Schools and first-time pilots want a small foldable camera quadcopter that a pupil can carry in a bag, open in seconds and fly in a hall or a calm yard. It must hover by itself indoors, where no satellite signal reaches, while the pupil looks through the camera, ahead or straight down.

Our buyer supplies teaching kits to schools and one large retail chain, which reviews its range every year and counts returns. So the craft must survive clumsy landings, it must be hard to assemble or load wrongly, and a teacher must be able to change the battery by hand between lessons. The classroom charging leads end in a micro-USB plug. No wire may show, because pupils pull at it.

The maker moulds small plastic goods and assembles them by hand with screwdrivers. Its toolroom builds moulds that open in one direction, and can manage a side action on one mould only.

| Need | Target or limit |
|---|---|
| Yearly volume | 50,000 |
| Flying mass | 167 g; never 250 g or more |
| Flight on one charge | 15 min |
| Supply | 3.7 V nominal, 25 W in the hover |
| Open, rotors turning | within 325 x 325 x 60 mm |
| Folded | within 150 x 120 x 60 mm |
| Lift near the end of a charge | at least 1.25 times the weight |
| Landing | 1 m/s on a hard floor; 40 N on the body for a moment |
| Camera | 1080p, from level to straight down in flight |
| Air temperature | 0 to 40 °C |

---

The folded box and the flight time pull against each other, so I start there. Long flight wants large rotors and a large cell, and a 150 x 120 mm box wants neither.

**Getting four rotors into the box**

Ideal hover power goes as one over the rotor's radius. At 50 mm it is 59/50 = 1.18 times what it is at 59 mm, so I take 118 mm rotors. The motors stand on a rectangle of 176 x 158 mm, which gives 294 x 276 mm over the discs. The front discs clear the nose by about 4 mm in plan.

A rigid 118 mm propeller does not fold. With the arms laid along the body, the motors lie at y = +40 and -41 mm, and rigid blades would make the packet 199 mm long. So each blade hangs free on its own shoulder screw, 5 mm from the axis. The spin throws it straight, and by hand it lies back along the arm.

The arms turn about vertical posts through 118 degrees. Side by side in one layer they would add at least a beam's width of 10.2 mm on each flank: 104 + 20 = 124 mm, over the limit. I stack them instead. The rear rotors top out at about 33 mm above the floor, and the front arms' undersides lie at 33.4 mm. The price is a fixed order: the rear arms fold first, or the long front legs meet them. Each arm is 77 mm from pivot to motor, so the folded front leg ends just ahead of the tail.

**Lift, current and the cell**

My mass list is 53 g for frame and shells, 18 for boards and small parts, 43 for arms and stators, 24 for bells and blades, 45 for the battery and 7 for the camera pod: about 190 g. Each rotor therefore carries 0.19 x 9.81 / 4 = 0.47 N. I estimate 4.2 mN m at 8,700 rpm for that.

A nine-slot, twelve-pole outrunner wound for 5,000 rpm/V gives 1.9 mN m per ampere, so with its idle current it hovers at about 2.4 A. The drive limits it to 4.2 A and 7.7 mN m. Lift follows torque on the same blade, so a full cell gives 7.7 / 4.2 = 1.8 times the weight. Near empty I estimate 1.4. The motor drives its blades directly, with no gears to strip.

With losses and electronics the craft draws about 7.8 A in the hover. A 1,600 mAh cell lasts 1.6 / 7.8 = 0.205 h, about 12 minutes at most, as the craft lands at 3.5 V with some charge left. Fifteen minutes would need at least 2.1 Ah once the cell carries its own extra weight. At the same section that cell is 17 mm longer. Leads and a sensor fill the room ahead of the bay, so the tail would have to grow, and the folded craft would be 153 mm long. I keep the smaller cell. Thinning the frame, shells and arms to reach 167 g would take 23 of their 53 + 43 = 96 g, stators included: at least 24%. Such walls keep 0.76² = 0.58 of their strength in bending, while the landing load falls only to 167/190 = 0.88, and the body has no such reserve.

Peak current is 18 A. The cell is rated 20C, or 32 A, and the battery plug has two 10 A blades for each pole.

**Pivots that survive a landing**

At 1 m/s the craft carries 0.5 x 0.19 x 1² = 0.095 J. Stopped within about 5 mm, that peaks at 2 x 0.095 / 0.005 = 38 N. I take 40 N, or 10 N on each foot. A front foot stands 87 mm from its pivot. The arm's root is 10.2 mm wide and only 6.2 mm deep, because it must pass through a slot in the body. With 1.1 mm walls it would see about 40 MPa. I make its sides 2.9 mm and its roof 1.6 mm, and the bending stress falls to about 18 MPa. Where the wire slit cuts the ring I expect up to 37 MPa, against a short-time yield of 55 for PC-ABS.

Each ring turns on a 6.4 mm post, over an acetal shim. In front a 12 mm screw runs through the whole post into the top shell, and a bulkhead under the deck ties the two posts together. At the rear the posts hang from the frame, and the belly cover props their ends. A 0.25 mm spring-steel leaf drops into a notch at each end of the travel and holds about 45 mN m, nearly six times a motor's peak reaction. The housing's walls are the stops.

**A camera that looks down**

The pod turns between the cheeks of a yoke under the nose. A servo in the body would need a linkage across the chest, so I put a 1.7 g servo inside the pod, with its output fixed in the yoke. If the 7 g pod's weight sits even 5 mm off the axis, it needs 0.3 mN m. The servo gives 8, and its gear friction holds the pod. At rest the pod clears the floor by 7 mm.

For hands-off hovering a barometer keeps the height, and a downward flow camera in the belly keeps the place. How steadily they do so over a dim or plain hall floor has to be tested; if the height drifts, a range sensor must join them.

**Pieces and how they are made**

At 50,000 a year the plastic pieces are injection moulded: PC-ABS for the body, arms, covers, camera housing and battery case, PA6 for the two hands of blade, and clear PC for the lamp lenses. That is 19 different mouldings. All open in one direction except the yoke's, whose side pin cores the servo screw's hole. Walls are mostly 1.0 to 1.5 mm. Where mould halves close on each other along the pull, the edge leans 3.2 degrees.

The motor's base and bell cap are turned from aluminium 6061-T6, because a 0.2 mm air gap needs concentric seats. The flux ring is turned from steel tube, the shaft is hardened and ground 420 stainless, the blade screws are cold headed and the detent leaves stamped. I buy stators, magnets, bearings, servo, cameras, video module, cell, connectors and the other screws.

**Wires, battery and assembly**

Three 0.9 mm wires leave each motor through a sleeve, run inside the arm, pass round the pivot in a groove and end in a slack loop and a plug. The fold draws on that loop. With the arms open no motor wire shows. With them folded, each ring's wire slit faces outward and would bare a short stretch of wire, so a bead of black neutral-cure silicone must fill the slit, wiped flush; the model doesn't have it yet. It must be the alkoxy kind, as the oxime kind can crack stressed PC-ABS. The wires there turn with the arm, so the bead doesn't hinder the fold. The camera's and servo's leads cross a 1 mm gap between pod and yoke, and can be seen from below through the pod's slot. That is a small miss of the brief. A shield screwed to the yoke must hide the leads at every tilt; its room above the floor, and beside the picture when the camera looks down, has to be worked out. The signal plugs have two, three, four and five poles, so no signal lead fits another's socket. The four motor plugs are alike, and either hand of blade fits any rotor, so a trial run must catch a swap. Here the craft is still too easy to assemble wrongly, and misses the brief. Front leads cannot reach rear sockets, so four-pole plugs on the right-hand motors will do, pushed onto the crimped wires once these are through the motor seat, and with a longer opening in the deck for the rear one; each hand of blade must be keyed to its own bells, which costs a second bell cap. Two things have to be worked out: places for the wider sockets, as the front one would stand only 0.3 mm from the battery plug's soldered pins, and a key that shuts out the wrong blade both ways yet lets the right one swing.

The battery slides in from the tail. A rail in the bay's mouth admits it one way only, and a thumb latch holds it. Its own board protects the cell and charges it through micro-USB, once the pack is out of the bay.

Motors go into their arms first, the covers close over the wires, and the silicone sets in the rings' slits. Boards go onto the frame, then the rear arms, the camera and the belly cover. The front arms follow, all leads are plugged in, and the top shell is drawn down from below. Blades and battery come last. A broken front arm comes out after the top shell; a rear one also needs the belly cover off.

**The check**

- Volume: moulding suits 50,000 a year, but the maker's capacity isn't shown. Each craft has 51 screws, or 2.55 million a year by hand, so the assembly hours have to be worked out. Not costed.
- Mass: the 167 g target is missed at about 190 g. The 250 g limit is met.
- Flight time: missed, 12 minutes at most against 15.
- Supply: 3.7 V is met. Power is missed: 7.8 x 3.7 = 29 W against 25.
- Open size: met, 294 x 276 x 54.5 mm.
- Folded size: met, 136 x 104 x 54.5 mm, but only with the blades laid along the arms.
- Opening: four arms swing out by hand, without tools; the seconds are to be timed.
- Lift near empty: 1.4 estimated, to be tested.
- Landing: to be tested. I expect the body to take 40 N for a moment, but only about 30 N if the load stays on; the belly cover's rear vent and the front arms' wire slits are the weak places. Before release I must work out the stress at the vent and the fatigue at the slits, and thicken them if need be. In a landing harder than 1 m/s the camera pod can touch the floor, so its yoke must be checked for that blow.
- Camera: met, 1080p and 0 to 90 degrees.
- Air temperature: to be tested. On a 40 °C day I expect the flight board just under its sensors' 85 °C. The board's cooling, the cell's own heat and its weaker output at 0 °C must be calculated first.

Some thin margins also stay open. At full throttle the phase wires carry 3.4 A through plugs rated 3.5 A; unless their warming on a 40 °C day proves harmless, they need a bigger plug. The blade screws have right-hand threads on the clockwise rotors too, and rely on thread-locking compound. A loose blade could hit a pupil, so this needs an endurance run, or left-hand screws there. The lamp board has no locating pins, and some walls stand close to screws. The power button depends on its plunger's length being right within 0.2 mm, which the toolroom must set on the first mouldings.

**Too heavy, and too easily mixed up**

None of these cures is in the model that follows. The new plugs, blades and shield hold up its release. So do weight, power and flight time: I must ask the buyer whether 190 g, 29 W and at most 12 minutes will do. If not, the craft needs a new layout.

design.py (build123d, millimetres) builds the pieces and their assembly, and ends with product, the parts list, where each made piece names the folder of its shop programs. Its other words: bodies: what moves as one, the first standing still; joins: how the copies of a body hold; joints: a tree, each at 0 in the pose drawn; stops: copies that meet at the end of a range; followers: pushed along until they touch; cables: drawn only; order: each copy with the way it comes from, and how far; show: about six seconds of the product at work; bends: pressed aside as the other moves; limbs: a latch, tab or flap that bends as part of its piece; yearly: how many are made in a year; spec: the ratings, loads, sizes and flows of such a product; drives: what moves each axis; balances: it walks, flies, swims or balances. Part 1 of 3:

FILE: design.py
"""Folding camera quadcopter: four brushless rotors on folding arms, a tilting camera and a slide-in battery.
The nose points to -y, so the craft's left side is +x. The body's mouldings and boards share the product's origin."""

import math
from collections import namedtuple
from functools import cache

from build123d import *


# ---- Moulding practice and screws
DRAFT, PIN_DRAFT = 0.8, 0.6
SHUT_OFF = 3.2  # the lean of a window's edge where the mould's halves close on each other
COVE, SMALL_COVE, CORNER = 0.6, 0.5, 0.7  # inside radii: along a floor, in thin walls and upright
WALL = 1.2
RIB = 1.0
BOSS_D = 3.8
PILOT, CLEAR, HEAD_ROOM = 1.35, 1.9, 3.6  # holes for 1.7 mm thread-forming screws
SMALL_PILOT, SMALL_CLEAR, SMALL_HEAD_ROOM = 1.1, 1.6, 3.1  # holes for 1.4 mm thread-forming screws
PIVOT_SCREW, LONG_SCREW, LEG_SCREW, SHORT_SCREW = 12, 6, 5, 4

# ---- Rotors and arms
SPAN = 294
ROTOR_R = 59
MOTOR_X, MOTOR_Y = SPAN / 2 - ROTOR_R, 79
ARM_L = 77  # pivot to motor, along the beam
FOLD = 118
# way: toward the tail or the nose; sweep: from the cross axis; offset: of the motor, away from the side it folds to;
# z: the underside
Arm = namedtuple("Arm", "way sweep offset z")
FRONT = Arm(-1, 30, 4.4, 33.4)
REAR = Arm(1, 32, 3.3, 13.1)
ARM_IN, ARM_OUT = 1.8, -8.4  # the beam's two sides, from the pivot
ARM_WALL = 1.1
ROOT_WALL, ROOT_ROOF, ROOT_END, ROOT_TAPER = 2.9, 1.6, 25, 6  # sides and roof are thicker where the beam is shallow
ROOT_LOW, ROOT_TOP = 3.6, 9.8  # the flat root, above the arm's underside
RAMP_X, RAMP_L = 22.5, 4.5  # where the beam deepens
NECK_X = 9  # where the outer side turns in to the ring
RIDGE_Y, RIDGE_FROM, RIDGE_LOW, RIDGE_HIGH = -4.6, 18.8, 11.0, 11.7
RIDGE_LINE = [(10, RIDGE_LOW - 0.1), (ARM_L, RIDGE_HIGH + 0.1)]
STEP_IN, STEP_OUT = 18.5, 15  # the slanted step from root to ridge, at each side
RING_R = 6.2
TRACK_R, TRACK_FROM = 6.7, 60  # the ring is larger inside the shoulder, where the detent runs on it
JOURNAL_D, JOURNAL_PLAY, SPIGOT_L = 6.5, 0.1, 1.2  # greased; a spigot props the journal's free end
HUB_R, WIRE_WAY, GROOVE_FLOOR = 4.2, 1.3, 5.1  # the motor wires go round the hub
WIRE_SLIT, GROOVE_END = (235, 250), 160  # they are laid in through a slit, and rise out of a groove that stays inboard through the fold
NOTCH_R, NOTCH_DEEP, NOTCH_LEAD_IN = 1.5, 0.3, (0.6, 1)
SEAT_R, SEAT_TOP = 9.2, 8.3
SEAT_FLOOR, SEAT_UNDER, SEAT_COVE = 4.8, 3.2, 0.4  # the cove lies within the chamfer of the motor's flange
PLUG_SLOT = (8.3, 2.2)  # the motor's plug passes through the seat
SCOOP_R = 13.3  # the ridge is scooped away round the bell
COVER_T, COVER_GAP, COVER_FROM = 1.0, 0.15, 8.6
COVER_SCREWS, COVER_SCREW_Y, COVER_CUP = (33, 61), -4.6, 2.3
LEG_ANGLE = -24  # from the beam
LEG_TOP, LEG_FOOT = (6.2, 13.1, 8.4), (8.2, 12.5, 5.0)  # from, to (along the radius), wide
LEG_HOLLOW, LEG_CUP_D = (7.7, 11, 4.4), 5.5
LEG_HOOD = 3.9  # height of the leg's outer edge
FOOT_TOP, FOOT_TIP = 6.8, 4.4
ARM_ROUND, TIP_ROUND = 0.4, 0.6  # on the arm's top edges, and on what the craft stands on
SHIM_D, SHIM_T = 11, 0.3
END_PLAY, THRUST_PAD = 0.05, (-5, 2)  # the pad that keeps the arm's root down, from its pivot toward the side that it folds to
HOUSING_WALL = 1.4  # round an arm's root

# ---- Detent leaf
LEAF_L, LEAF_H, LEAF_T = 17.4, 5.6, 0.25
LEAF_BACK = 7.1  # from the pivot to the leaf's back
LEAF_SPAN, LEAF_SLOT = 15.6, 0.65
LEAF_BEND, LEAF_BEND_R = 40, 1.2
LEAF_PRELOAD = 0.5
LEAF_Z = 3.9

# ---- Body
MID_Z = 31.7  # the hull's widest line, and the top of the rear shoulders
HULL_HALF, HULL_WIDEST_Y, HULL_R = 21.8, -20, 575
CHEST_Y, CHEST_CORNER, CHEST_ROUND = -51.3, 4, 3.5
TAIL_Y, TAIL_R = 55, 116
BELLY_Z, FLOOR_Z, BELLY_SEAM = 12.9, 14.0, 14.4
DECK_LOW, DECK_TOP = 33.9, 35.1
SKIN = 1.45  # from the hull's widest line to the inside of the frame's rims
NOSE_Y, NOSE_R = -80.2, 88
SHOULDER_HALF, SHOULDER_WIDEST_Y, SHOULDER_R = 29.6, -35, 152
SHOULDER_END, SHOULDER_BLEND, LIP_BEVEL = [(29.1, -22.4), (25.8, -20), (18.5, -8.4)], 17, 0.8
HAUNCH_FRONT, HAUNCH_CORNER, HAUNCH_REAR_X = (13, 19.8), (31.9, 26.3), 27.7
HAUNCH_ROUND, HAUNCH_BEVEL, HAUNCH_SEAM = 4.6, 2, 27.7
FRONT_LIP, REAR_LIP = FRONT.z + ROOT_LOW - SHIM_T, REAR.z + ROOT_LOW - SHIM_T
FRONT_RIM, REAR_RIM = 43.7, 23.4  # the ceilings of the arm slots
RIM_STEP_Y, RIM_FALLS_Y, RIM_FALL_R, RIM_DEPTH = -13.4, -49, 75, 4.7
SPINE = [(-84, 39.4), (-80, 43.1), (-74, 46.7), (-68, 49.1), (-57.5, 51.4), (-47, 52.6), (-36, 53.2), (-24, 53.3), (-3, 52.4), (10, 51.5),
         (26, 50.2), (38, 48.9), (44.5, 46.5), (49.5, 42.2), (53, 36.7), (54.9, 31), (55.4, 28)]  # (y, z) along the middle of the back
CROWN_R = 118
BEVEL_W, BEVEL_DEPTH = 2, 4.2
CREASE_X, CREASE_Y, CREASE_SLOPE = 18.7, -8.6, 0.095
CHEEK_STEP = [(-82, 0.25), (-70, 0.3), (-50, 0.6), (-30, 0.85), (-7, 0.95)]  # (y, height of the crease)
CHEEK_DROP = [(-82, 3.2), (-69, 3.8), (-54, 3.5), (-42, 3.0), (-30, 2.8), (-7, 2.9)]  # (y, outer edge below the spine)
CHEEK_LEAN = 0.33
PANEL_HALF, PANEL_LEAN = 12.1, 0.45
PANEL_RISE = [(5, 3.3), (14, 3.2), (26, 2.5), (39, 1.6), (44.5, 1.0), (50, 0.45), (56, 0.25)]
PANEL_END = [(47, 19.5, 15.6, 15.2), (56, 23.5, 11.3, 8.6)]  # (z, centre y, half width, half length) of its rounded front
PANEL_CORNER, PANEL_ROUND, PANEL_FOOT_Y = 8, 0.8, 9.6
SCALLOP_Y, SCALLOP_HALF, SCALLOP_L, SCALLOP_DEEP, SCALLOP_FLARE = 36.5, 5.8, 2.7, 1, 0.5
STRIP_Y, STRIP_W, STRIP_RISE = (-56.8, -23), 2, 0.55
BADGE_Y, BADGE_HALF, BADGE_DEEP = -69.3, (8.2, 9.5), 0.6
BUTTON_Y, BUTTON_R, BUTTON_NECK, BUTTON_ROOT_Y, BUTTON_SLIT = -5.8, 3.9, 2.0, 0, 0.5
BUTTON_HINGE_T = 0.95  # 8 N/mm: a plunger 0.2 too long does not press the 2.6 N switch, and one 0.2 too short does not overstrain the neck
SYMBOL_DEEP = 0.25
PINHOLE, PINHOLE_D = (-1, -12.6), 1.0
BUMP_Y, BUMP_HALF, BUMP_Z, BUMP_ROUND = (-36.2, -12.9), 9, 8.9, 1.2
PLATE_Y, PLATE_HALF, PLATE_Z = (-48, -41.9), 9, 11.8
PAD_TOP, PAD_TIP, PAD_W, PAD_Z = (28.2, 44), (29.2, 39.2), 7.6, 4.3
VENTS, VENT = [(12.6, -28), (15.6, -28), (17.3, -12), (17.3, 1), (17.3, 14)], (1.6, 10)  # ahead of the battery and beside it
NOSE_SCREW, TAIL_SCREW, SHELL_JOINT_Z = (21.3, -56), (5, 41.5), 40
BELLY_SCREW, BELLY_JOINT_Z = (12.5, -43.5), 16.6
RISER_X, RISER_Y, RISER_Z = (13.7, 17.15), (32.8, 41.6), 26  # the rear motor wires come up here, with their plug on
HATCH_HALF, HATCHES_Y = 9, [(-43, -38.2), (-35.2, -28.5)]  # the leads of camera and servo come up through one, the flow camera's through the other
SHELL_GATE_Y = TAIL_Y - 0.2  # the shell's lower edge is flat here, flush with the frame, for its gate to be cut off
BULKHEAD_Z = 23.5  # a deep rib ties the two front pivots together

# ---- Motor 1304, 9 slots and 12 poles; heights from the face that it stands on
BELL_D, BELL_LOW, BELL_TOP = 16.6, 3.8, 11.1
FLANGE_D, FLANGE_T, MOTOR_PCD, LEAD_HOLE_R, LEAD_HOLE_D = 14, 2.4, 9, 5, 2.6  # M1.6 on a 9 mm circle
TUBE_D, COLLAR_D = 6.4, 7.2
PHASE_WIRE, SLEEVE_BORE, SLEEVE_Z = 0.9, 2.2, (-0.3, 2.6)  # 24 AWG in thin FEP, UL 10064
STATOR_D, STATOR_LOW, STATOR_TOP, SLOTS, POLES, AIR_GAP = 13, 3.6, 7.6, 9, 12, 0.2
SHAFT_D, SHAFT_RUN, SHAFT_SEAT, SHAFT_LOW = 2, 1.99, 2.02, -1.2  # it slides through the bearings and is pressed into the bell
BEARING_D, BEARING_W, BEARING_FLANGE, BEARING_FLANGE_T, RACE_D = 5, 2.5, 6.2, 0.6, 2.9  # MF52ZZ
RACEWAY_D, RACEWAY_W = 2.5, 0.8
BEARING_SEAT, FLANGE_ROOM = BEARING_D - 0.01, BEARING_FLANGE + 0.2
CLIP_GROOVE, CLIP_GROOVE_W, CLIP_GROOVE_Z, CLIP_T = 1.5, 0.5, -0.5, 0.4  # DIN 6799
RING_BORE, RING_TOP, CAP_UNDER = 15, 9.8, 8.5
MAGNET_LOW, MAGNET_H = BELL_LOW, 4
CAP_NOSE_D, CAP_NOSE_H = 4, 3
CAP_VENT_D, CAP_VENT_R, CAP_VENT_ANGLES = 3, 5, (62, 118, 242, 298)
RELIEF_D, RELIEF_DEEP = 1.7, 0.75  # room for the end of a blade screw's thread
CAP_BORE, CAP_SPIGOT, CAP_HUB_Z, CAP_TOP = SHAFT_D, RING_BORE - 0.04, STATOR_TOP + BEARING_FLANGE_T, BELL_TOP + CAP_NOSE_H
BELL_BEVEL, EDGE, LEAD_IN = 0.5, 0.3, 0.2
THREAD_D, THREAD_PITCH = 1.6, 0.35  # M1.6

# ---- Blades; heights from the top of the bell
BLADE_PIVOT = 5
BLADE_SWING = (-131, 132)  # back and forward, until the root meets the nose of the bell
EYE_D, EYE_BORE, EYE_H = 4.8, 2.5, 2.7
SHOULDER_D, SHOULDER_H, SCREW_HEAD_D, SCREW_HEAD_H, SCREW_THREAD_L = 2.3, 2.9, 3.8, 1.1, 2.6
SCREW_NECK_D, SCREW_NECK_L, KEY_AF, KEY_DEEP = 1.37, 0.4, 1.5, 0.9
# (radius, leading edge, trailing edge, height of the chord's middle, pitch angle, thickness)
BLADE = [(6.4, 1.4, -1.4, 1.5, 0, 1.7), (9, 1.8, -1.9, 1.8, 10, 1.5), (12, 3.2, -3.8, 2.2, 16, 1.25), (16, 4.9, -6.3, 2.15, 18, 1.05),
         (21, 5.6, -7.8, 1.7, 18.5, 0.95), (27, 5.4, -7.7, 1.4, 17.5, 0.9), (34, 4.7, -6.9, 1.3, 15.5, 0.85), (42, 3.6, -5.9, 1.3, 13.5, 0.8),
         (50, 2.2, -4.9, 1.35, 11.5, 0.75), (55.5, 0.8, -4.2, 1.45, 10.5, 0.7), (ROTOR_R - 0.1, -1.0, -3.6, 1.55, 9.5, 0.65)]
BLADE_EDGE, BLADE_CAMBER = 0.45, 0.035

# ---- Camera; the pod and the yoke have their origin on the tilt axis
TILT_Y, TILT_Z, TILT = -68.7, 19.4, 90
POD_R, POD_HALF, POD_BACK, POD_WALL = 12.4, 13, 1.5, 1.1  # the barrel's centre lies POD_BACK behind the axis
POD_FACE_Y, BEZEL_D, BEZEL_Y, LENS_D = -9.6, 14, -10.1, 7
POD_SCREWS = [(-8.1, -5.8), (8.1, -5.8)]
POD_SLOT_X, POD_SLOT_W, CAMERA_LEAD = 7.5, 4.2, 1.2  # the camera's lead is a round bundle of micro-coax
CHEEK_R, YOKE_IN, YOKE_OUT, YOKE_BAND, YOKE_CORNER = 8.2, 13.3, 16.2, 6.4, 5
YOKE_BAR = (14.9, CHEST_Y - TILT_Y + 0.1)
BELLY_GATE_W, GATE_ROOM = 7, 0.5
STUB_D, STUB_IN = 7, 11.2
TONGUE_HALF, TONGUE_T, TONGUE_SCREW = 10, 2.4, (3.2, -46)
SERVO_X, SERVO_Y, SERVO_T = (-8.2, 3.8), (-3.2, 10.3), 6.2  # 1.7 g micro servo
SERVO_GRIP, SERVO_END_PLAY = 0.02, 0.05  # ribs squeeze its case, and stop it at both ends
HORN_D, HORN_FLATS, HORN_GRIP, HORN_END = 5.4, 3, 0.03, 13.2  # the output's flats are tight in the yoke's slot
HORN_SCREW, HORN_SEAT = 5, 14.7  # a screw through the right cheek draws the output home
SENSOR_Y, HOLDER, HOLDER_L = -3.3, 8.4, 3

# ---- Battery
PACK_HALF, PACK_FRONT, PACK_LOW, PACK_TOP, PACK_WALL = 14.8, -22, FLOOR_Z, 30.2, 1.0
BAY_PLAY, TUNNEL_WALL, TUNNEL_END, RAIL_X, RAIL_FROM = 0.25, 1.5, 48, 9.7, -14
TUNNEL_HALF, LINTEL = PACK_HALF + BAY_PLAY + TUNNEL_WALL, PACK_TOP + BAY_PLAY
PACK_GATE_X, PACK_GATE_W = 7.1, 2.2  # case and lid are gated in front, beside the socket, where the plug's window leaves them free
KEY_X, KEY_H, KEY_FROM = 12.1, 1.4, 45  # a rail in the bay's mouth runs in a rebate along one edge of the pack, so it goes in one way only
CELL, CELL_Y, CELL_Z, CELL_RIB_X = (27, 55.5, 11.3), 23.25, 16.9, 11
PARTITION_Y, PARTITION_TOP = -6, 27.5  # between the cell and the board
LATCH_HALF, LATCH_T, LATCH_ROOT, LATCH_END, LATCH_SLIT, LATCH_STOP_Z = 9, 1.3, 35, 52.2, 0.6, 16.75
BARB_X, BARB_Y, BARB_H, BARB_PLAY = (6.5, LATCH_HALF), 49, 0.85, 0.3
THUMB_HALF, THUMB_Y, GRIP_Y, GRIP_Z, LIP_Z = 5.2, 44, (47.4, 49.2), 13.4, 12.3
PACK_BOARD, PACK_BOARD_Y, PACK_BOARD_Z = (26.6, 14, 1.0), -13.7, 24.2
BLADES_X, PIN, PIN_Z = (-3.81, -1.27, 1.27, 3.81), (0.5, 5, 2.2), 27.1
CONNECTOR_W, SOCKET_L, SOCKET_H, SOCKET_PIN_Y, PIN_HOLE = 11, 6, 3.7, -18.3, 1.1
PLUG_T, PLUG_LOW, PLUG_PLAY = 3.4, PIN_Z - 1.9, 0.1  # a pocket in the frame backs the plug's foot, and takes the pack's push off the flight board
USB_Y, CELL_TAB, CELL_LEAD, CHARGE_LAMP = -12.5, (10.9, -11), 1.8, (-10.4, -9.6)
THERMISTOR, THERMISTOR_AT, THERMISTOR_PADS = (1.8, 3.6, 0.6), (-7.9, -1.5), [(-7, -16), (-8.8, -16)]
CHARGER_VENT_X, CHARGER_VENT_Y = (-4.8, -2.4, 0), (-14, -9)
CELL_FOAM, CELL_PAD, CELL_PAD_Z, FOAM_R = (20, 44, 1.5), (18, 9, 1.5), 22.5, 1
BAROMETER_FOAM, BAROMETER_WINDOW = (9.6, 9.6, 1.5), 3.5

# ---- Electronics
BOARD_HALF, BOARD_Y, BOARD_Z, BOARD_T = 17, (-25.5, 32), 38.5, 1.0
BOARD_TOP, BOARD_HOLE = BOARD_Z + BOARD_T, 2
BOARD_SCREWS = [(x, y) for y in (-12.5, 19) for x in (-14, 14)]
HEADER_Y = PACK_FRONT - 1.8
MOTOR_PLUG_X, MOTOR_PLUG_IN, MOTOR_PLUG_L, MOTOR_PITCH = 10.2, 4, 5, 1.5
SIGNAL_PLUG_H, SIGNAL_PLUG_OFFSET, CORE = 6.3, 0.45, 0.5  # signal cores of 32 AWG
SIGNAL_PLUGS = {"video": (-9.2, -5.8, 5), "flow": (9.2, -5.8, 4), "servo": (-13, 0.2, 3), "lamps": (13.4, 0.2, 2)}  # x, y, poles: no two alike, so no lead fits another's socket
SWITCH_H, SWITCH_TRAVEL = 7, 0.2
BAROMETER, ANTENNA_PAD = (9.5, 7.5), (-14.5, 14.2)
VIDEO, VIDEO_Y, VIDEO_Z, VIDEO_SCREW_X = (26, 18, 1), -51, BOARD_Z, 10.5
FLOW_Y, FLOW_HOLDER = -28, 7
LAMP_BOARD, LAMP_Y, LAMP_Z, LAMP_SCREW_X = (43, 8, 0.8), -67, 38.7, 10.5
LAMP_WIRE, LAMP_WIRE_HOLE, BOARD_R = (0.9, 2), 0.6, 1.5
LENS_X, LENS, LENS_DROP, LENS_FLANGE, LENS_FLANGE_T = 18.5, (3.6, 15), 1.2, 0.9, 1.1


# ================================================================ Features that many pieces share
def between(rows, at):
    """The value at a place in a table of (place, value) rows."""
    (a, u), (b, v) = next(((p, q) for p, q in zip(rows, rows[1:]) if at <= q[0]), rows[-2:])
    return u + (v - u) * (at - a) / (b - a)


def polar(r, angle, x=0, y=0):
    return x + r * math.cos(math.radians(angle)), y + r * math.sin(math.radians(angle))


def turned(point, angle):
    return polar(point[0], angle, *polar(point[1], angle + 90))


def pair(point):
    return [point, (-point[0], *point[1:])]


def mirrored(shape):
    return [shape, shape.mirror(Plane.YZ)]


def outline(points):
    face = Face(Wire.make_polygon(points))
    return face if face.normal_at().Z > 0 else -face


def oblong(x, y, r=0):
    face = outline([(x[0], y[0]), (x[1], y[0]), (x[1], y[1]), (x[0], y[1])])
    return face.fillet_2d(r, face.vertices()) if r else face


def disc(d, at=(0, 0)):
    return Face(Wire.make_circle(d / 2, Plane((*at, 0))))


def inset(plan, by):
    face = plan.faces()[0]
    return Face(face.outer_wire().offset_2d(-by, kind=Kind.INTERSECTION)) if by else face


def prism(plan, root, tip, draft=DRAFT, true_at=None):
    """A plan carried from the height root to the height tip. It narrows toward the tip by the draft, and has its own size at the root, or at true_at."""
    solid = Solid.extrude(plan.faces()[0].moved(Location((0, 0, root))), (0, 0, tip - root))
    if not draft:
        return solid
    neutral = Plane((0, 0, root if true_at is None else true_at), z_dir=(0, 0, tip - root))
    return solid.draft([f for f in solid.faces() if abs(f.normal_at().Z) < 0.5], neutral, draft)


def post(at, d, root, tip, draft=DRAFT):
    """A round boss or core pin, d across at its tip."""
    return prism(disc(d, at), root, tip, draft, true_at=tip)


def rib(x, y, root, tip):
    """A straight rib or pocket, of these sizes at its tip."""
    return prism(oblong(x, y), root, tip, true_at=tip)


def block(x, y, z):
    return prism(oblong(x, y), *z, 0)


def about(middle, size):
    return middle - size / 2, middle + size / 2


def across(profile, half=40):
    """A side profile, drawn as (y, z), carried across the craft."""
    return Solid.extrude(Plane.YZ.offset(-half) * profile.faces()[0], (2 * half, 0, 0))


def pilot(at, mouth, depth, d=PILOT):
    """A cored hole for a thread-forming screw, with its lead-in; depth is signed."""
    way = math.copysign(1, depth)
    return prism(disc(d, at), mouth - way, mouth + depth, PIN_DRAFT, mouth + way * 2) + post(at, d, mouth - way * 0.05, mouth + way * 0.25, 45)


def counterbore(at, mouth, seat, d=HEAD_ROOM, through=CLEAR, web=WALL):
    way = math.copysign(1, seat - mouth)
    return post(at, d, mouth - way * 0.1, seat) + post(at, through, mouth, seat + way * (web + 0.1), 0)


def sector(inner, outer, start, end):
    """Part of a ring, from one angle anticlockwise to another."""
    return Face.revolve(Edge.make_line(polar(inner, start), polar(outer, start)), end - start, Axis.Z)


def round_end(solid, end, r):
    """Rounds the edges of a solid's lowest face (end 0) or highest face (end -1)."""
    return solid.fillet(r, solid.faces().sort_by(Axis.Z)[end].edges()) if r else solid


def eased(plan, r=CORNER):
    """A room's plan, rounded at the corners that become inside corners of the moulding."""
    face, corners = plan.faces()[0], []
    for vertex in face.vertices():
        at = Vector(vertex)
        inward = sum((edge % end * (1 - 2 * end) for edge in face.edges() for end in (0, 1) if (edge @ end - at).length < 1e-4), Vector())
        if inward.length > 0.3 and face.is_inside(at + inward * 0.05):
            corners.append(vertex)
    return face.fillet_2d(r, corners)


def ridges(room):
    """The sharp edges of a room that become inside corners of the moulding."""
    normals = {}
    for face in room.faces():
        for edge in face.edges():
            normals.setdefault(edge, []).append(face.normal_at(edge @ 0.5))
    return [edge for edge, n in normals.items() if n[0].get_angle(n[-1]) > 40 and not room.is_inside(edge @ 0.5 + (n[0] - n[-1]) * 0.01)]


def upright(edges):
    return [edge for edge in edges if abs((edge % 0.5).Z) > 0.9]


def spun(profile, axis=Axis.Z, plane=Plane.XZ):
    return Solid.revolve(plane * outline(profile), 360, axis)


# ================================================================ The body's lines
def hull_half(y):
    return HULL_HALF - (y - HULL_WIDEST_Y) ** 2 / (2 * HULL_R)


def shoulder_half(y):
    return SHOULDER_HALF - (y - SHOULDER_WIDEST_Y) ** 2 / (2 * SHOULDER_R)


def tail_y(x):
    return TAIL_Y - x * x / (2 * TAIL_R)


def nose_y(x):
    return NOSE_Y + x * x / (2 * NOSE_R)


def front_rim(y):
    return FRONT_RIM - min(y - RIM_FALLS_Y, 0) ** 2 / (2 * RIM_FALL_R)


def crease(y):
    return CREASE_X + CREASE_SLOPE * (y - CREASE_Y)


def crown(x):
    return x * x / (2 * CROWN_R)


@cache
def stations(count):
    """Planes square to the back's middle line, from nose to tail."""
    line = Edge.make_spline([Vector(0, y, z) for y, z in SPINE])
    return [Plane(line @ (k / (count - 1)), x_dir=(1, 0, 0), z_dir=-(line % (k / (count - 1)))) for k in range(count)]


def under_spine(depth, count=160):
    return [(p.Y, p.Z) for p in (s.origin - s.y_dir * depth for s in stations(count))]


def roof(y, depth=0):
    return between(under_spine(depth), y)


@cache
def hull_plan(by=0):
    corner_y = tail_y(hull_half(TAIL_Y))
    corner = (hull_half(corner_y), corner_y)
    with BuildSketch() as plan:
        with BuildLine():
            side = ThreePointArc((hull_half(CHEST_Y), CHEST_Y), (hull_half(0), 0), corner)
            mirror(side, Plane.YZ)
            ThreePointArc(corner, (0, TAIL_Y), pair(corner)[1])
            Line(*pair((hull_half(CHEST_Y), CHEST_Y)))
        make_face()
        fillet(plan.vertices().group_by(Axis.Y)[0], CHEST_CORNER)
    return inset(plan.sketch, by)


@cache
def haunch_plan(by=0):
    """Both rear shoulders; they end a little short of the tail."""
    short = 0.25
    corner = (HAUNCH_REAR_X, tail_y(HAUNCH_REAR_X) - short)
    with BuildSketch() as plan:
        with BuildLine():
            side = Polyline((0, HAUNCH_FRONT[1]), HAUNCH_FRONT, HAUNCH_CORNER, corner)
            mirror(side, Plane.YZ)
            ThreePointArc(corner, (0, TAIL_Y - short), pair(corner)[1])
        make_face()
        fillet([v for v in plan.vertices() if abs(v.X) > HULL_HALF], HAUNCH_ROUND)
    return inset(plan.sketch, by)


def blended(plan):
    """The hollow corner behind a front shoulder is rounded."""
    return plan.fillet_2d(SHOULDER_BLEND, [v for v in plan.vertices() if math.dist((abs(v.X), v.Y), SHOULDER_END[1]) < 0.01])


@cache
def shoulder_plan(by=0):
    """The nose with both front shoulders."""
    corner = (23.8, nose_y(23.8))
    with BuildSketch() as plan:
        with BuildLine():
            side = ThreePointArc(corner, (shoulder_half(CHEST_Y), CHEST_Y), SHOULDER_END[0])
            end = Polyline(*SHOULDER_END)
            mirror([side, *end.edges()], Plane.YZ)
            ThreePointArc(corner, (0, NOSE_Y), pair(corner)[1])
            Line(*pair(SHOULDER_END[-1]))
        make_face()
    return inset(blended(plan.sketch.face()), by)


@cache
def below_rim(lift=0):
    """All that lies under the seam between frame and top shell."""
    curve = under_spine(RIM_DEPTH - lift, 60)
    start, end_z = RIM_STEP_Y - lift, MID_Z + lift
    end = (between([(z, y) for y, z in curve[:35:-1]], end_z), end_z)
    curve = [(start, roof(start, RIM_DEPTH - lift)), *((y, z) for y, z in curve if y > start + 1.5 and z > end_z + 1), end]
    with BuildSketch() as profile:
        with BuildLine():
            nose = ThreePointArc(*((y, front_rim(y) + lift) for y in (NOSE_Y - 4, TILT_Y, RIM_FALLS_Y)))
            Polyline(nose @ 1, (start - 0.3, FRONT_RIM + lift), curve[0])
            Spline(*curve)
            Polyline(end, (110, end_z), (110, -30), (-130, -30), (-130, (nose @ 0).Y), nose @ 0)
        make_face()
    return across(profile.sketch, 80)


def below_seam(lift=0):
    """All that lies under the seam between frame and belly cover."""
    low, high = BELLY_SEAM + lift, REAR_LIP + lift
    front, rear = CHEST_Y + CHEST_ROUND, HAUNCH_FRONT[1]
    return across(outline([(-130, high), (front - 1, high), (front + 2, low), (rear - 3, low), (rear, high), (110, high), (110, -30), (-130, -30)]), 80)


@cache
def lower_skin():
    """The hull and the rear shoulders, from the widest line down."""
    bevel = MID_Z - HAUNCH_BEVEL
    return prism(hull_plan(), MID_Z, PLATE_Z).fuse(prism(haunch_plan(), bevel, MID_Z, 45), prism(haunch_plan(), bevel, HAUNCH_SEAM), prism(haunch_plan(0.25), HAUNCH_SEAM, PLATE_Z))


def pivot(arm):
    """Where an arm of the left side turns."""
    x, y = turned((ARM_L, arm.offset), arm.sweep)
    return MOTOR_X - x, arm.way * (MOTOR_Y - y)


def at_pivot(arm, points):
    """Points given outward of a pivot and toward the side that its arm folds to."""
    x, y = pivot(arm)
    return [(x + u, y - arm.way * v) for u, v in points]


def pivot_oblong(arm, u, v):
    (x0, y0), (x1, y1) = at_pivot(arm, zip(u, v))
    return (x0, x1), (y0, y1)


def ceiling(arm):
    """The height of the faces that keep an arm's ring down."""
    return arm.z + ROOT_TOP + END_PLAY


def journal(arm, d, at=(0, 0), base=0):
    """The cone on which an arm turns, d across at the middle of the ring: it rises from the frame in front, and hangs from it at the rear."""
    low, high = base + ROOT_LOW - SHIM_T, base + ROOT_TOP + END_PLAY
    root, tip = (low - 0.5, high) if arm is FRONT else (high + 7.6, low - SPIGOT_L)
    return prism(disc(d, at), root, tip, PIN_DRAFT, (low + high) / 2)


def thrust_collar(arm, root, plan):
    """What keeps an arm down: six ribs bear on its hub, and a pad under the shoulder's wall bears on its root, where thrust and landings lift it."""
    (x, y), (_, span) = pivot(arm), pivot_oblong(arm, (0, 0), THRUST_PAD)
    ribs = [rib(about(0, 2 * HUB_R - 0.2), about(0, WALL), root, ceiling(arm)).moved(Location((x, y, 0), angle)) for angle in (0, 60, 120)]
    wall = (plan(0.7) - plan(1.9)) & oblong((x, 40), span)
    return [*ribs, rib((x, x + HUB_R + 1), about(y, WALL), root, ceiling(arm)), prism(wall, root, ceiling(arm), true_at=ceiling(arm))]


def pivot_housing(arm):
    """The plans of the walls round an arm's root and of the room that they leave it: one wall stops the open arm, one the folded arm, and one carries the detent leaf."""
    opened = lambda x, more=0: turned((x, ARM_OUT - more), -arm.sweep)
    folded = lambda x, more=0: turned((x, ARM_IN + more), FOLD - arm.sweep)
    back, pad, end, keeper = -LEAF_BACK - 0.75, LEAF_SPAN / 2, LEAF_L / 2 + 0.3, -LEAF_BACK + 2.4
    stop = opened((end + ARM_OUT * math.cos(math.radians(arm.sweep))) / math.sin(math.radians(arm.sweep)))
    room = [(back, -pad), (back, pad), (keeper, pad), (keeper, end), folded(end + 0.2), folded(34), (34, 34), opened(34), stop, (keeper, -end), (keeper, -pad)]
    t = HOUSING_WALL
    walls = [(back - t, -end - t), (back - t, end + t), folded(end + t + 0.2, t), folded(33, t), (33, 33), opened(33, t), (-t, -end - t)]
    return outline(at_pivot(arm, walls)), outline(at_pivot(arm, room))


def leaf_slots(arm, mouth, floor):
    return [prism(oblong(*pivot_oblong(arm, (-LEAF_BACK, -LEAF_BACK + LEAF_SLOT), (s * (LEAF_SPAN / 2 - 0.5), s * (LEAF_L / 2 + 0.15)))), mouth, floor, true_at=floor) for s in (1, -1)]


# ================================================================ Top shell
def arch(top, side, coved):
    """A section of the back: a crown, and a side given from its edge down. The corners between them are rounded if it is the shell's inside."""
    other = [(-x, z) for x, z in side]
    section = Wire([Edge.make_three_point_arc(other[0], (0, top), side[0]), *Wire.make_polygon(side + other[::-1], close=False).edges()])
    return Face(section).fillet_2d(CORNER, section.vertices().sort_by(Axis.Y)[-2:]).outer_wire() if coved else section


@cache
def spine(wall=0):
    """The back from nose to tail, crowned, with a bevel along each edge; with wall, so much smaller."""
    sections = []
    for plane in stations(30):
        rim = plane.origin - plane.y_dir * RIM_DEPTH
        half = min(hull_half(rim.Y) - math.tan(math.radians(DRAFT)) * (rim.Z - MID_Z), crease(plane.origin.Y) + 3.4)
        edge = half - BEVEL_W - 0.45 * wall
        side = [(edge, -crown(edge) - wall), (half - wall, -BEVEL_DEPTH - 0.45 * wall), (half - wall, -10.5 - wall)]
        sections.append(plane * arch(-wall, side, wall == WALL))
    return Solid.make_loft(sections)


@cache
def cheek(wall=0):
    """The left front shoulder: it rises from a crease on the back, falls outward and leans to the rim."""
    sections = []
    for k in range(14):
        y = CHEEK_STEP[0][0] + k * (CHEEK_STEP[-1][0] - CHEEK_STEP[0][0]) / 13
        x, step, rim = crease(y), between(CHEEK_STEP, y), front_rim(y)
        top, edge_z = roof(y, crown(x)) + step - wall, roof(y) - between(CHEEK_DROP, y)
        edge_x = shoulder_half(y) - 0.1 - CHEEK_LEAN * (edge_z - rim)
        point = lambda px, pz: Vector(px, y, pz)
        start = point(x + 0.75 * wall, top - 0.05 * wall)
        foot = start + (Vector(-4.5, 0, -1.5) if wall else Vector(-step - 0.5, 0, -step - 0.5))
        corner, pull = point(edge_x - 0.77 * wall, edge_z - 0.85 * wall), point((x + edge_x) / 2, top - 0.06 * (edge_x - x))
        down = Vector(CHEEK_LEAN, 0, -1)
        before, after = corner + (pull - corner).normalized() * (1.5 - wall / 2), corner + down * (1.4 - wall / 2)
        low = corner + down * (corner.Z - rim + 3 + wall)
        rest = Wire.make_polygon([after, low, point(foot.X, low.Z), foot, start], close=False)
        sections.append(Wire([Edge.make_bezier(start, pull, before), Edge.make_bezier(before, corner, after), *rest.edges()]))
    (x0, y0), (x1, y1), (x2, y2) = SHOULDER_END
    plan = outline([(5, -90), (36, -90), (36, y0 + (36 - x0) * (y0 - y1) / (x0 - x1)), (x1, y1), (x2 - 3, y2 - 3 * (y2 - y1) / (x2 - x1)), (5, 0)])
    return Solid.make_loft(sections).intersect(prism(inset(blended(plan), wall + 0.1), 25, 58, 1.2, true_at=FRONT_RIM)).solid()


def panel(wall=0):
    """The raised panel over the tail, with its rounded front and its thumb scallop."""
    sections = []
    for plane in stations(40):
        if plane.origin.Y > PANEL_RISE[0][0]:
            rise, half = between(PANEL_RISE, plane.origin.Y) - wall, PANEL_HALF - 0.65 * wall
            top, foot = (half, rise - crown(half)), (half + PANEL_LEAN * (rise + wall + 2), -2.6 - wall)
            sections.append(plane * arch(rise, [top, foot], wall >= WALL))
    front = Solid.make_loft([Wire.make_ellipse(a - 1.1 * wall, b - 1.5 * wall, Plane((0, y, z))) for z, y, a, b in PANEL_END], ruled=True)
    surface = lambda y: roof(y) + between(PANEL_RISE, y) - wall
    near, far = SCALLOP_Y - SCALLOP_L, SCALLOP_Y
    floor = Plane((0, far, surface(far) - SCALLOP_DEEP), x_dir=(1, 0, 0), z_dir=(0, surface(near) - surface(far) + SCALLOP_DEEP - 0.4, SCALLOP_L))
    moon = lambda grow: (Face(Wire.make_ellipse(SCALLOP_HALF + grow, SCALLOP_L + grow)) & oblong((-12, 12), (-9, grow))).faces()[0].outer_wire()
    scallop = Solid.make_loft([floor.offset(z) * moon(wall + SCALLOP_FLARE * z) for z in (0, 3)], ruled=True)
    with BuildPart() as raised:
        add(Solid.make_loft(sections))
        add(block((-20, 20), (0, 21.5), (PANEL_END[0][0], PANEL_END[1][0])) - front, mode=Mode.SUBTRACT)
        if not wall:
            fillet([edge for edge in raised.edges() if all(15 < v.Y < 21 for v in edge.vertices()) and edge.length < 8], PANEL_CORNER)
            back = max((face for face in raised.faces() if face.normal_at().Z > 0), key=lambda face: face.area)
            fillet(back.edges().sort_by(Axis.Y)[:-1], PANEL_ROUND)
        add(scallop, mode=Mode.SUBTRACT)
    return raised.part.solid()


@cache
def shell_form(wall=0):
    nose = disc(2 * (NOSE_R - wall - 0.05), (0, NOSE_Y + NOSE_R))
    form = spine(wall).fuse(*mirrored(cheek(1.12 * wall)), panel(1.15 * wall))
    if wall:  # the wall keeps its thickness under the badge
        form -= block(about(0, 2 * (BADGE_HALF[1] + wall)), (NOSE_Y - 2, BADGE_Y + wall), (38, 56)) - spine(wall + BADGE_DEEP - 0.1)
    return form.intersect(prism(nose, 20, 60, 2, true_at=front_rim(NOSE_Y))).solid()


def make_top_shell():
    hub_z, above = ceiling(FRONT), 56
    with BuildPart() as strip:
        path = Edge.make_spline([Vector(0, y, roof(y) + STRIP_RISE - 1.3) for y in range(-60, -19, 5)])
        with BuildSketch(Plane(path @ 0, x_dir=(1, 0, 0), z_dir=path % 0)):
            add(disc(2.6).rotate(Axis.Z, -90))
        sweep(path=path)
        add(prism(oblong(about(0, STRIP_W), STRIP_Y, STRIP_W / 2 - 0.05), 45, above, 0), mode=Mode.INTERSECT)
    with BuildSketch() as badge:
        Polygon((-BADGE_HALF[1], NOSE_Y - 2), (BADGE_HALF[1], NOSE_Y - 2), (BADGE_HALF[0], BADGE_Y), (-BADGE_HALF[0], BADGE_Y), align=None)
        fillet(badge.vertices().group_by(Axis.Y)[-1], 2.2)
    with BuildSketch() as symbol:
        with Locations((0, BUTTON_Y)):
            Circle(2.5)
            Circle(1.9, mode=Mode.SUBTRACT)
        with Locations((0, BUTTON_Y + 1.6)):
            Rectangle(2.4, 3, mode=Mode.SUBTRACT)
            Rectangle(0.6, 3)
    with BuildSketch() as slit:
        for grow, mode in ((BUTTON_SLIT, Mode.ADD), (0, Mode.SUBTRACT)):
            add(disc(2 * (BUTTON_R + grow), (0, BUTTON_Y)), mode=mode)
            add(oblong(about(0, 2 * (BUTTON_NECK + grow)), (BUTTON_Y, BUTTON_ROOT_Y + 1 - 2 * grow)), mode=mode)
    with BuildPart() as left:  # what hangs from the roof on one side
        spigot = post(pivot(FRONT), BOSS_D, above, hub_z - SPIGOT_L)
        add([spigot.chamfer(LEAD_IN, None, spigot.faces().sort_by(Axis.Z)[0].edges()), *thrust_collar(FRONT, above, shoulder_plan)])
        add([rib(*pivot_oblong(FRONT, (-LEAF_BACK - 0.6, -LEAF_BACK + 1.6), about(v, WALL)), above, hub_z + 0.1) for v in about(0, LEAF_SPAN - 1)])  # keep the detent leaf in
        add([post(at, BOSS_D, above, SHELL_JOINT_Z) for at in (NOSE_SCREW, TAIL_SCREW)])
        add([pilot(pivot(FRONT), hub_z - SPIGOT_L, LONG_SCREW + 0.5), *(pilot(at, SHELL_JOINT_Z, LONG_SCREW - 0.5) for at in (NOSE_SCREW, TAIL_SCREW))], mode=Mode.SUBTRACT)
        for y in (2, 26):  # tongues that locate the shell inside the frame's wall
            add(rib((hull_half(y) - SKIN - 0.3 - WALL, hull_half(y) - SKIN - 0.3), about(y, 2.5), above, roof(y, RIM_DEPTH) - 1.5))
        lip = nose_y(17.5)
        add([rib((15, 17.5), (lip + SKIN + 0.3, lip + SKIN + 0.3 + WALL), above, front_rim(lip) - 1.2), rib((15.2, 17.3), (lip - 1, lip + 2.4), above, front_rim(lip + 2.4) + 0.3)])
    with BuildPart() as shell:
        add([shell_form(), strip.part])
        add([prism(badge.sketch, 38, above, 0) - spine(BADGE_DEEP), *(prism(face, 50, above, 0) - spine(SYMBOL_DEEP) for face in symbol.faces())], mode=Mode.SUBTRACT)
        add([below_rim(), rib(about(0, 2 * PANEL_HALF), (SHELL_GATE_Y, 60), DECK_TOP, MID_Z - 1)], mode=Mode.SUBTRACT)
        add(shell_form(WALL), mode=Mode.SUBTRACT)
        add([piece.intersect(shell_form(WALL / 2)).solid() for piece in (s for half in mirrored(left.part) for s in half.solids())])
        for x, y in (*pair(NOSE_SCREW), *pair(TAIL_SCREW)):  # the bosses are coved into the roof
            fillet(shell.edges().filter_by(lambda edge: all(math.dist((p.X, p.Y), (x, y)) < BOSS_D / 2 + 0.3 for p in (edge @ 0, edge @ 0.5))).sort_by(SortBy.LENGTH)[-1], COVE)
        fillet(shell.edges().sort_by_distance((0, PANEL_FOOT_Y, roof(PANEL_FOOT_Y)))[0], COVE)  # round the panel's foot
        add(post((0, BUTTON_Y), 2, roof(BUTTON_Y) - 0.7, BOARD_TOP + SWITCH_H))  # the button's plunger
        add(block(about(0, 2 * BUTTON_NECK + BUTTON_SLIT), (BUTTON_Y + BUTTON_R - 1.2, BUTTON_ROOT_Y + 0.6), (50, above)) & spine(BUTTON_HINGE_T), mode=Mode.SUBTRACT)
        add([prism(slit.sketch, 50, above, 0), post(PINHOLE, PINHOLE_D, above, 50, 0)], mode=Mode.SUBTRACT)
    return shell.part


# ================================================================ Frame and belly cover
def bay(front=PACK_FRONT, rear=70, top=DECK_LOW):
    return prism(oblong(about(0, 2 * (PACK_HALF + BAY_PLAY)), (front, rear)), PLATE_Z, top, true_at=PACK_TOP)


def riser():
    """The rear left motor's wires come up through the deck here."""
    plan = oblong(RISER_X, RISER_Y)
    return prism(plan, DECK_LOW, RISER_Z, SHUT_OFF) + prism(plan, 48, DECK_LOW, true_at=DECK_LOW)


def plug_way(wall=0):
    """The battery plug reaches through the deck into a pocket that is open to the bay, and the pack's gates look into it."""
    y = (HEADER_Y - PLUG_T / 2 - PLUG_PLAY - wall, PACK_FRONT + PIN[1] + 0.5)
    plan = oblong(about(0, 2 * (PACK_GATE_X + wall) + PACK_GATE_W), y, CORNER + wall)
    return round_end(prism(plan, DECK_TOP + 1, PLUG_LOW - COVE - wall, SHUT_OFF, PLUG_LOW), 0, SMALL_COVE + wall)


def shell_screws():
    """Place and seat of the screws that draw the top shell down on the left side; the first runs through the whole journal."""
    return [(pivot(FRONT), FRONT_LIP - WALL), (NOSE_SCREW, SHELL_JOINT_Z - WALL), (TAIL_SCREW, SHELL_JOINT_Z - WALL)]


def belly_screws():
    return [(pivot(REAR), REAR_LIP - SPIGOT_L - WALL), (BELLY_SCREW, BELLY_JOINT_Z - WALL)]


def board_bosses():
    return [*((at, BOARD_Z) for at in BOARD_SCREWS if at[0] > 0), ((VIDEO_SCREW_X, VIDEO_Y), VIDEO_Z), ((LAMP_SCREW_X, LAMP_Y), LAMP_Z)]


def hanging_bosses():
    return [(BELLY_SCREW, BELLY_JOINT_Z), (TONGUE_SCREW, TILT_Z + TONGUE_T / 2)]


def boss_hollows():
    """The hanging bosses are cored from the deck down to their pilot holes."""
    return [post(at, 1.6, DECK_TOP + 0.05, z + LONG_SCREW) for at, z in hanging_bosses()]


def spigot_socket(at, d, mouth):
    """Takes a spigot from above, with 0.05 of play and a lead-in."""
    return [post(at, d + 0.05, mouth + 0.1, mouth - SPIGOT_L), post(at, d, mouth + 0.1, mouth - LEAD_IN, 45)]


def upper_rooms():
    """The room above the deck with the bosses that stand in it, and the trough round each front pivot."""
    walls, inside = pivot_housing(FRONT)
    nose = shoulder_plan(SKIN + 0.15)
    plan = (hull_plan(SKIN + 0.2) & oblong((-30, 30), (SHOULDER_END[1][1] - 2, 60))) + nose
    with BuildPart() as room:
        add(prism(eased(plan - mirrored(inset(walls, -0.1))), 52, DECK_TOP, true_at=DECK_TOP))
        add([boss for at in (NOSE_SCREW, TAIL_SCREW) for boss in mirrored(post(at, HEAD_ROOM + 2.1, DECK_LOW, SHELL_JOINT_Z))], mode=Mode.SUBTRACT)
        add([boss for at, z in board_bosses() for boss in mirrored(post(at, BOSS_D, DECK_LOW, z))], mode=Mode.SUBTRACT)
        fillet(room.faces().sort_by(Axis.Z)[0].edges(), COVE)
        add(prism(nose, 52, ceiling(FRONT), true_at=DECK_TOP))
    trough = round_end(prism(eased(inside & nose & oblong((0, 40), (-60, SHOULDER_END[0][1] - WALL))), FRONT_LIP, DECK_TOP, true_at=FRONT_LIP), 0, COVE)
    return [room.part, *mirrored(trough)]

def waist_room():
    """The room under the deck, from the chest to the rear pivots, with the battery's tunnel, the plug's pocket, the bulkhead and the hanging bosses."""
    end = pivot(REAR)[1] - LEAF_L / 2 - 0.3 - HOUSING_WALL
    with BuildPart() as room:
        add(prism(hull_plan(SKIN) & oblong((-30, 30), (-60, end)), PLATE_Z, DECK_LOW, true_at=BELLY_SEAM))
        add(prism(oblong(about(0, 2 * TUNNEL_HALF), (PACK_FRONT - TUNNEL_WALL, 60), TUNNEL_WALL), DECK_TOP, REAR_LIP, true_at=REAR_LIP), mode=Mode.SUBTRACT)
        add(plug_way(WALL), mode=Mode.SUBTRACT)
        add(rib((-30, 30), about(pivot(FRONT)[1], RIB), DECK_TOP, BULKHEAD_Z), mode=Mode.SUBTRACT)
        add([boss for at, z in hanging_bosses() for boss in mirrored(post(at, BOSS_D, DECK_TOP, z))], mode=Mode.SUBTRACT)
        add(mirrored(rib(about(TONGUE_SCREW[0], WALL), (CHEST_Y, TONGUE_SCREW[1]), DECK_TOP, TILT_Z + TONGUE_T / 2)), mode=Mode.SUBTRACT)  # ties the yoke's boss to the chest
        fillet(upright(ridges(room.part)), CORNER)
        fillet([edge for face in room.faces().group_by(Axis.Z)[-1] for edge in face.edges()], COVE)
        window = across(outline([(-12, PLATE_Z + 1), (-10, DECK_LOW - 1.6), (16, DECK_LOW - 1.6), (18, PLATE_Z + 1)]), TUNNEL_WALL)
        add(mirrored(window.moved(Location((TUNNEL_HALF - TUNNEL_WALL / 2, 0, 0)))))  # air passes through the tunnel's walls
    return room.part


def haunch_rooms():
    """The rooms in the left rear shoulder: round the pivot, where the motor's wires rise, and behind it."""
    walls, inside = pivot_housing(REAR)
    skin, bevel, stop_z = haunch_plan(1.7), LINTEL - 1.3, REAR.z + ROOT_TOP
    shoulder = prism(skin, PLATE_Z, bevel, true_at=bevel).fuse(prism(skin, bevel, LINTEL, 45))
    around = round_end(prism(eased(inside), PLATE_Z, LINTEL, true_at=stop_z), -1, SMALL_COVE).intersect(shoulder).solid()
    wires = prism(hull_plan(SKIN + 0.2) & oblong((TUNNEL_HALF + 0.2, 30), about(RISER_Y[0], 8)), LINTEL - 2 * COVE, DECK_LOW)
    behind = (skin & oblong((TUNNEL_HALF + 0.2, 40), (pivot(REAR)[1], 60))) - inset(walls, -0.2)
    return [around, wires, round_end(prism(eased(behind, 1.5), PLATE_Z, LINTEL, true_at=LINTEL), -1, LINTEL - bevel)]


def bay_rooms():
    """The battery's bay, with the two rails that it runs under, and the bay's lower mouth."""
    with BuildPart() as room:
        add(bay(rear=TUNNEL_END))
        add(mirrored(rib(about(RAIL_X, WALL), (RAIL_FROM, TUNNEL_END + 1), DECK_TOP, LINTEL)), mode=Mode.SUBTRACT)
        fillet(upright(ridges(room.part)), CORNER)
        fillet(room.faces().sort_by(Axis.Z)[-1].edges(), COVE)
    return [room.part, round_end(bay(front=40, top=LINTEL), -1, COVE)]


def make_frame():
    post_top = ceiling(FRONT)
    front_slot, rear_slot = (eased(pivot_housing(arm)[1]) for arm in (FRONT, REAR))
    with BuildPart() as left:  # posts of one side
        for arm, tip in ((FRONT, -1), (REAR, 0)):
            cone = journal(arm, JOURNAL_D - JOURNAL_PLAY, pivot(arm), arm.z)
            add(cone.chamfer(EDGE, None, cone.faces().sort_by(Axis.Z)[tip].edges()))
        add(post(pivot(FRONT), SHIM_D + 0.2, DECK_LOW + 0.5, FRONT_LIP))
        add([piece.intersect(lower_skin()).solid() for piece in thrust_collar(REAR, LINTEL + 0.5, haunch_plan)])
    with BuildPart() as holes:  # of one side
        add([counterbore(at, DECK_LOW, seat) for at, seat in shell_screws()])
        add([post(pivot(FRONT), CLEAR, FRONT_LIP - WALL, post_top, PIN_DRAFT), *spigot_socket(pivot(FRONT), BOSS_D, post_top)])
        add([pilot(pivot(REAR), REAR_LIP - SPIGOT_L, LONG_SCREW + 2), *(pilot(at, z, LONG_SCREW + 0.2) for at, z in hanging_bosses()), *boss_hollows()])
        add([pilot(at, z, DECK_LOW + 1 - z, SMALL_PILOT) for at, z in board_bosses()])
        add([*leaf_slots(FRONT, post_top + 1, FRONT.z + LEAF_Z), *leaf_slots(REAR, REAR_LIP - 1, REAR.z + LEAF_Z + LEAF_H + 0.1)])
        add(riser())
        add(prism(oblong(about(LENS_X, LENS[0] + 0.2), about(LAMP_Y, LENS[1] + 0.2), LENS[0] / 2), DECK_LOW - 1, DECK_TOP + 1, 0))
        add([prism(oblong(about(4.7, 7.3), about(y, 14), 1.5), DECK_LOW - 1, DECK_TOP + 1, 0) for y in (-6, 10.5, 27)])  # air from the bay to the motor drives
    with BuildPart() as frame:
        add([lower_skin(), prism(hull_plan() & oblong((-30, 30), (SHOULDER_END[1][1] - 4, 60)), MID_Z, 50)])
        add([prism(shoulder_plan(), DECK_LOW + LIP_BEVEL, 45), prism(shoulder_plan(), DECK_LOW + LIP_BEVEL, DECK_LOW, 45)])
        add(prism(hull_plan() & oblong((-30, 30), (-60, RIM_STEP_Y)), MID_Z, DECK_LOW + LIP_BEVEL, 0))
        add(below_rim(), mode=Mode.INTERSECT)
        add([below_seam(), *upper_rooms(), waist_room(), *(room for left_room in haunch_rooms() for room in mirrored(left_room))], mode=Mode.SUBTRACT)
        add(bay_rooms(), mode=Mode.SUBTRACT)
        add([*mirrored(prism(front_slot, 46, FRONT_LIP, true_at=FRONT_LIP)), *mirrored(prism(rear_slot, 10, REAR_RIM, true_at=REAR.z + ROOT_TOP))], mode=Mode.SUBTRACT)
        add(mirrored(left.part))
        add(mirrored(holes.part), mode=Mode.SUBTRACT)
        add(rib(about(0, 2 * TONGUE_HALF + 0.3), (CHEST_Y - 1, CHEST_Y + 2.2), 10, TILT_Z + YOKE_BAND - 1), mode=Mode.SUBTRACT)  # the yoke's tongue comes in here
        add([plug_way(), *(prism(oblong(about(0, 2 * HATCH_HALF), y, 1.5), DECK_LOW - 0.1, DECK_TOP + 1, 0) for y in HATCHES_Y)], mode=Mode.SUBTRACT)
    return frame.part


def chest_round(wall=0):
    """All but the rounded lower edge of the chest."""
    with BuildSketch() as profile:
        add(oblong((CHEST_Y - 0.2 + wall, 70), (BELLY_Z - 0.2 + wall, 40)))
        fillet(profile.vertices().group_by(Axis.X)[0].sort_by(Axis.Y)[0], CHEST_ROUND + 0.8 - wall)
    return across(profile.sketch)


def belly_pad(wall=0):
    x = pivot(REAR)[0]
    sections = [oblong(about(x, w - 2 * wall), (y[0] + wall, y[1] - wall), 1.5 - wall * 0.7).moved(Location((0, 0, z))).outer_wire()
                for w, y, z in ((PAD_W, (PAD_TOP[0], PAD_TOP[1] + 0.4), BELLY_Z + 0.6), (PAD_W - 1.2, PAD_TIP, PAD_Z))]
    return Solid.make_loft(sections, ruled=True)


@cache
def belly_form():
    """The cover's outer body, with its two pads, the bump of the flow camera and the plate under the chest."""
    bevel = 0.7
    with BuildPart() as form:
        add([lower_skin().intersect(block((-40, 40), (-60, 60), (BELLY_Z + bevel, 20))).solid()])
        add([prism(plan, BELLY_Z + bevel, BELLY_Z, 45) for plan in (hull_plan(0.3), haunch_plan(0.5))])
        add([chest_round().intersect(below_seam()).solid()], mode=Mode.INTERSECT)
        add(mirrored(round_end(belly_pad(), 0, TIP_ROUND)))
        add(round_end(prism(oblong(about(0, 2 * BUMP_HALF), BUMP_Y, 3.5), BELLY_Z + 0.3, BUMP_Z, 24, true_at=BELLY_Z - 1), 0, BUMP_ROUND))
        add(prism(oblong(about(0, 2 * PLATE_HALF), PLATE_Y, 1.5), BELLY_Z + 0.6, PLATE_Z, 10, true_at=BELLY_Z))
    return form.part.solid()


def make_belly_cover():
    rear = pivot(REAR)
    with BuildPart() as left:  # what stands on the floor on one side
        add([post(rear, SHIM_D - 0.6, FLOOR_Z - 0.5, REAR_LIP), post(BELLY_SCREW, HEAD_ROOM + 2.1, FLOOR_Z - 0.5, BELLY_JOINT_Z)])
        add([rib(*pivot_oblong(REAR, (-LEAF_BACK - 0.4, -LEAF_BACK + 1.6), about(v, WALL)), FLOOR_Z - 0.5, REAR.z + LEAF_Z - 0.1) for v in (-5.5, 5.5)])  # keep the detent leaf in
        add(rib((PACK_HALF + 0.05, PACK_HALF + 0.05 + RIB), (PACK_FRONT, 24), FLOOR_Z - 0.5, REAR_LIP - 0.3))  # guides the battery
        add(prism(haunch_plan(1.2) & oblong((rear[0], 40), about(rear[1], JOURNAL_D + 1)), FLOOR_Z - 0.1, REAR_LIP))
        add([prism((hull_plan(SKIN + 0.08) - hull_plan(SKIN + 1.3)) & oblong((0, 30), about(y, 5)), FLOOR_Z - 0.1, REAR_LIP) for y in (-34, -12, 8)])  # locate the cover in the frame
    with BuildPart() as holes:  # of one side
        add([*(counterbore(at, PAD_Z, seat) for at, seat in belly_screws()), *spigot_socket(rear, JOURNAL_D - JOURNAL_PLAY - 0.08, REAR_LIP)])
        add([rib(about(rear[0], 3.6), y, REAR_LIP + 0.1, z) for y, z in (((30.4, 32.4), PAD_Z + 1.5), ((38.4, 40.2), PAD_Z + 5.5))])  # the pad is cored, through a slot in its boss
        add(rib(about(rear[0], 4), about(rear[1], SHIM_D + 1), REAR_LIP + 0.1, FLOOR_Z) - block(about(rear[0], 6), about(rear[1], HEAD_ROOM + 2.1), (0, REAR_LIP - SPIGOT_L)))
        add([prism(oblong(about(x, VENT[0]), about(y, VENT[1]), 0.7), BELLY_Z - 1, FLOOR_Z + 1, 0) for x, y in VENTS])
        add(post(TAIL_SCREW, HEAD_ROOM + 0.2, BELLY_Z - 1, FLOOR_Z + 1, 0))  # the driver reaches the shell's tail screw through the empty bay
    with BuildPart() as cover:
        add(belly_form())
        room = prism(hull_plan(1.6), 18, FLOOR_Z, true_at=FLOOR_Z).fuse(prism(haunch_plan(1.7), 18, FLOOR_Z, true_at=FLOOR_Z))
        add([room.intersect(chest_round(1.15)).solid(), bay(front=40, top=20).intersect(block((-20, 20), (0, 80), (FLOOR_Z, 20))).solid()], mode=Mode.SUBTRACT)
        add(prism(oblong(about(0, 2 * BUMP_HALF - 2.6), (BUMP_Y[0] + 1.3, BUMP_Y[1] - 1.3), 2.3), FLOOR_Z + 0.2, BUMP_Z + WALL, 24, true_at=BELLY_Z - 1), mode=Mode.SUBTRACT)
        add(mirrored(left.part))
        add(mirrored(holes.part), mode=Mode.SUBTRACT)
        collar = [about(0, FLOW_HOLDER + 0.2), about(FLOW_Y, FLOW_HOLDER + 0.2)]
        add(block(*((a - RIB, b + RIB) for a, b in collar), (BUMP_Z + 0.5, BUMP_Z + 3.2)) - block(*collar, (BUMP_Z + WALL, 20)))  # seat of the flow camera
        add(post((0, FLOW_Y), 5, BUMP_Z - 1, BUMP_Z + 2, 0), mode=Mode.SUBTRACT)
        add(mirrored(block((BARB_X[0] - BARB_PLAY, BARB_X[1] + BARB_PLAY), (BARB_Y - 3.4, BARB_Y + BARB_PLAY), (BELLY_Z - 1, FLOOR_Z + 1))), mode=Mode.SUBTRACT)  # the battery's barbs drop in here
        add(prism(oblong(about(0, 2 * THUMB_HALF), (THUMB_Y, 60), 2), BELLY_Z - 1, FLOOR_Z + 1, 0), mode=Mode.SUBTRACT)  # room for the thumb
        add(rib((KEY_X, KEY_X + WALL), (KEY_FROM, tail_y(KEY_X + WALL) - 0.7), FLOOR_Z - 0.5, FLOOR_Z + KEY_H))  # keys the battery
    return cover.part


# ================================================================ Arms: x runs from the pivot along the beam, and the arm folds toward +y
def motor_at(arm):
    return ARM_L, -arm.offset


def leg_screws():
    x, y = motor_at(FRONT)
    return [(x + u, y + v) for u, v in BASE_HOLES]


def leg_section(arm, sizes, z, wall=0):
    near, far, wide = sizes
    place = Location((*motor_at(arm), z), (0, 0, LEG_ANGLE))
    return oblong((near + wall, far - wall), about(0, wide - 2 * wall), min(1.3 - wall / 2, (far - near) / 3)).moved(place)


@cache
def beam_plan():
    """The ring and the beam as far as the motor's axis."""
    reach = math.hypot(NECK_X, ARM_OUT)
    touch = polar(TRACK_R, math.degrees(math.atan2(ARM_OUT, NECK_X) - math.acos(TRACK_R / reach)))
    meet = (math.sqrt(RING_R ** 2 - ARM_IN ** 2), ARM_IN)
    track = polar(TRACK_R, TRACK_FROM + math.degrees(math.acos(RING_R / TRACK_R)))
    with BuildSketch() as plan:
        with BuildLine():
            Polyline(touch, (NECK_X, ARM_OUT), (ARM_L, ARM_OUT), (ARM_L, ARM_IN), meet)
            RadiusArc(meet, polar(RING_R, TRACK_FROM), -RING_R)
            Line(polar(RING_R, TRACK_FROM), track)
            ThreePointArc(track, (-TRACK_R, 0), touch)
        make_face()
        fillet([v for v in plan.vertices() if abs(v.X - meet[0]) < 0.01], 4.5)
    return plan.sketch.face()


def arm_underside(lift=0, low=-45):
    """All that lies under the arm's rim: the root is shallower than the beam."""
    shift = lift * 0.35
    return Solid.extrude(Plane.XZ.offset(-40) * outline([(-30, ROOT_LOW + lift), (RAMP_X + shift, ROOT_LOW + lift), (RAMP_X + RAMP_L + shift, lift), (120, lift), (120, low), (-30, low)]), (0, -80, 0))
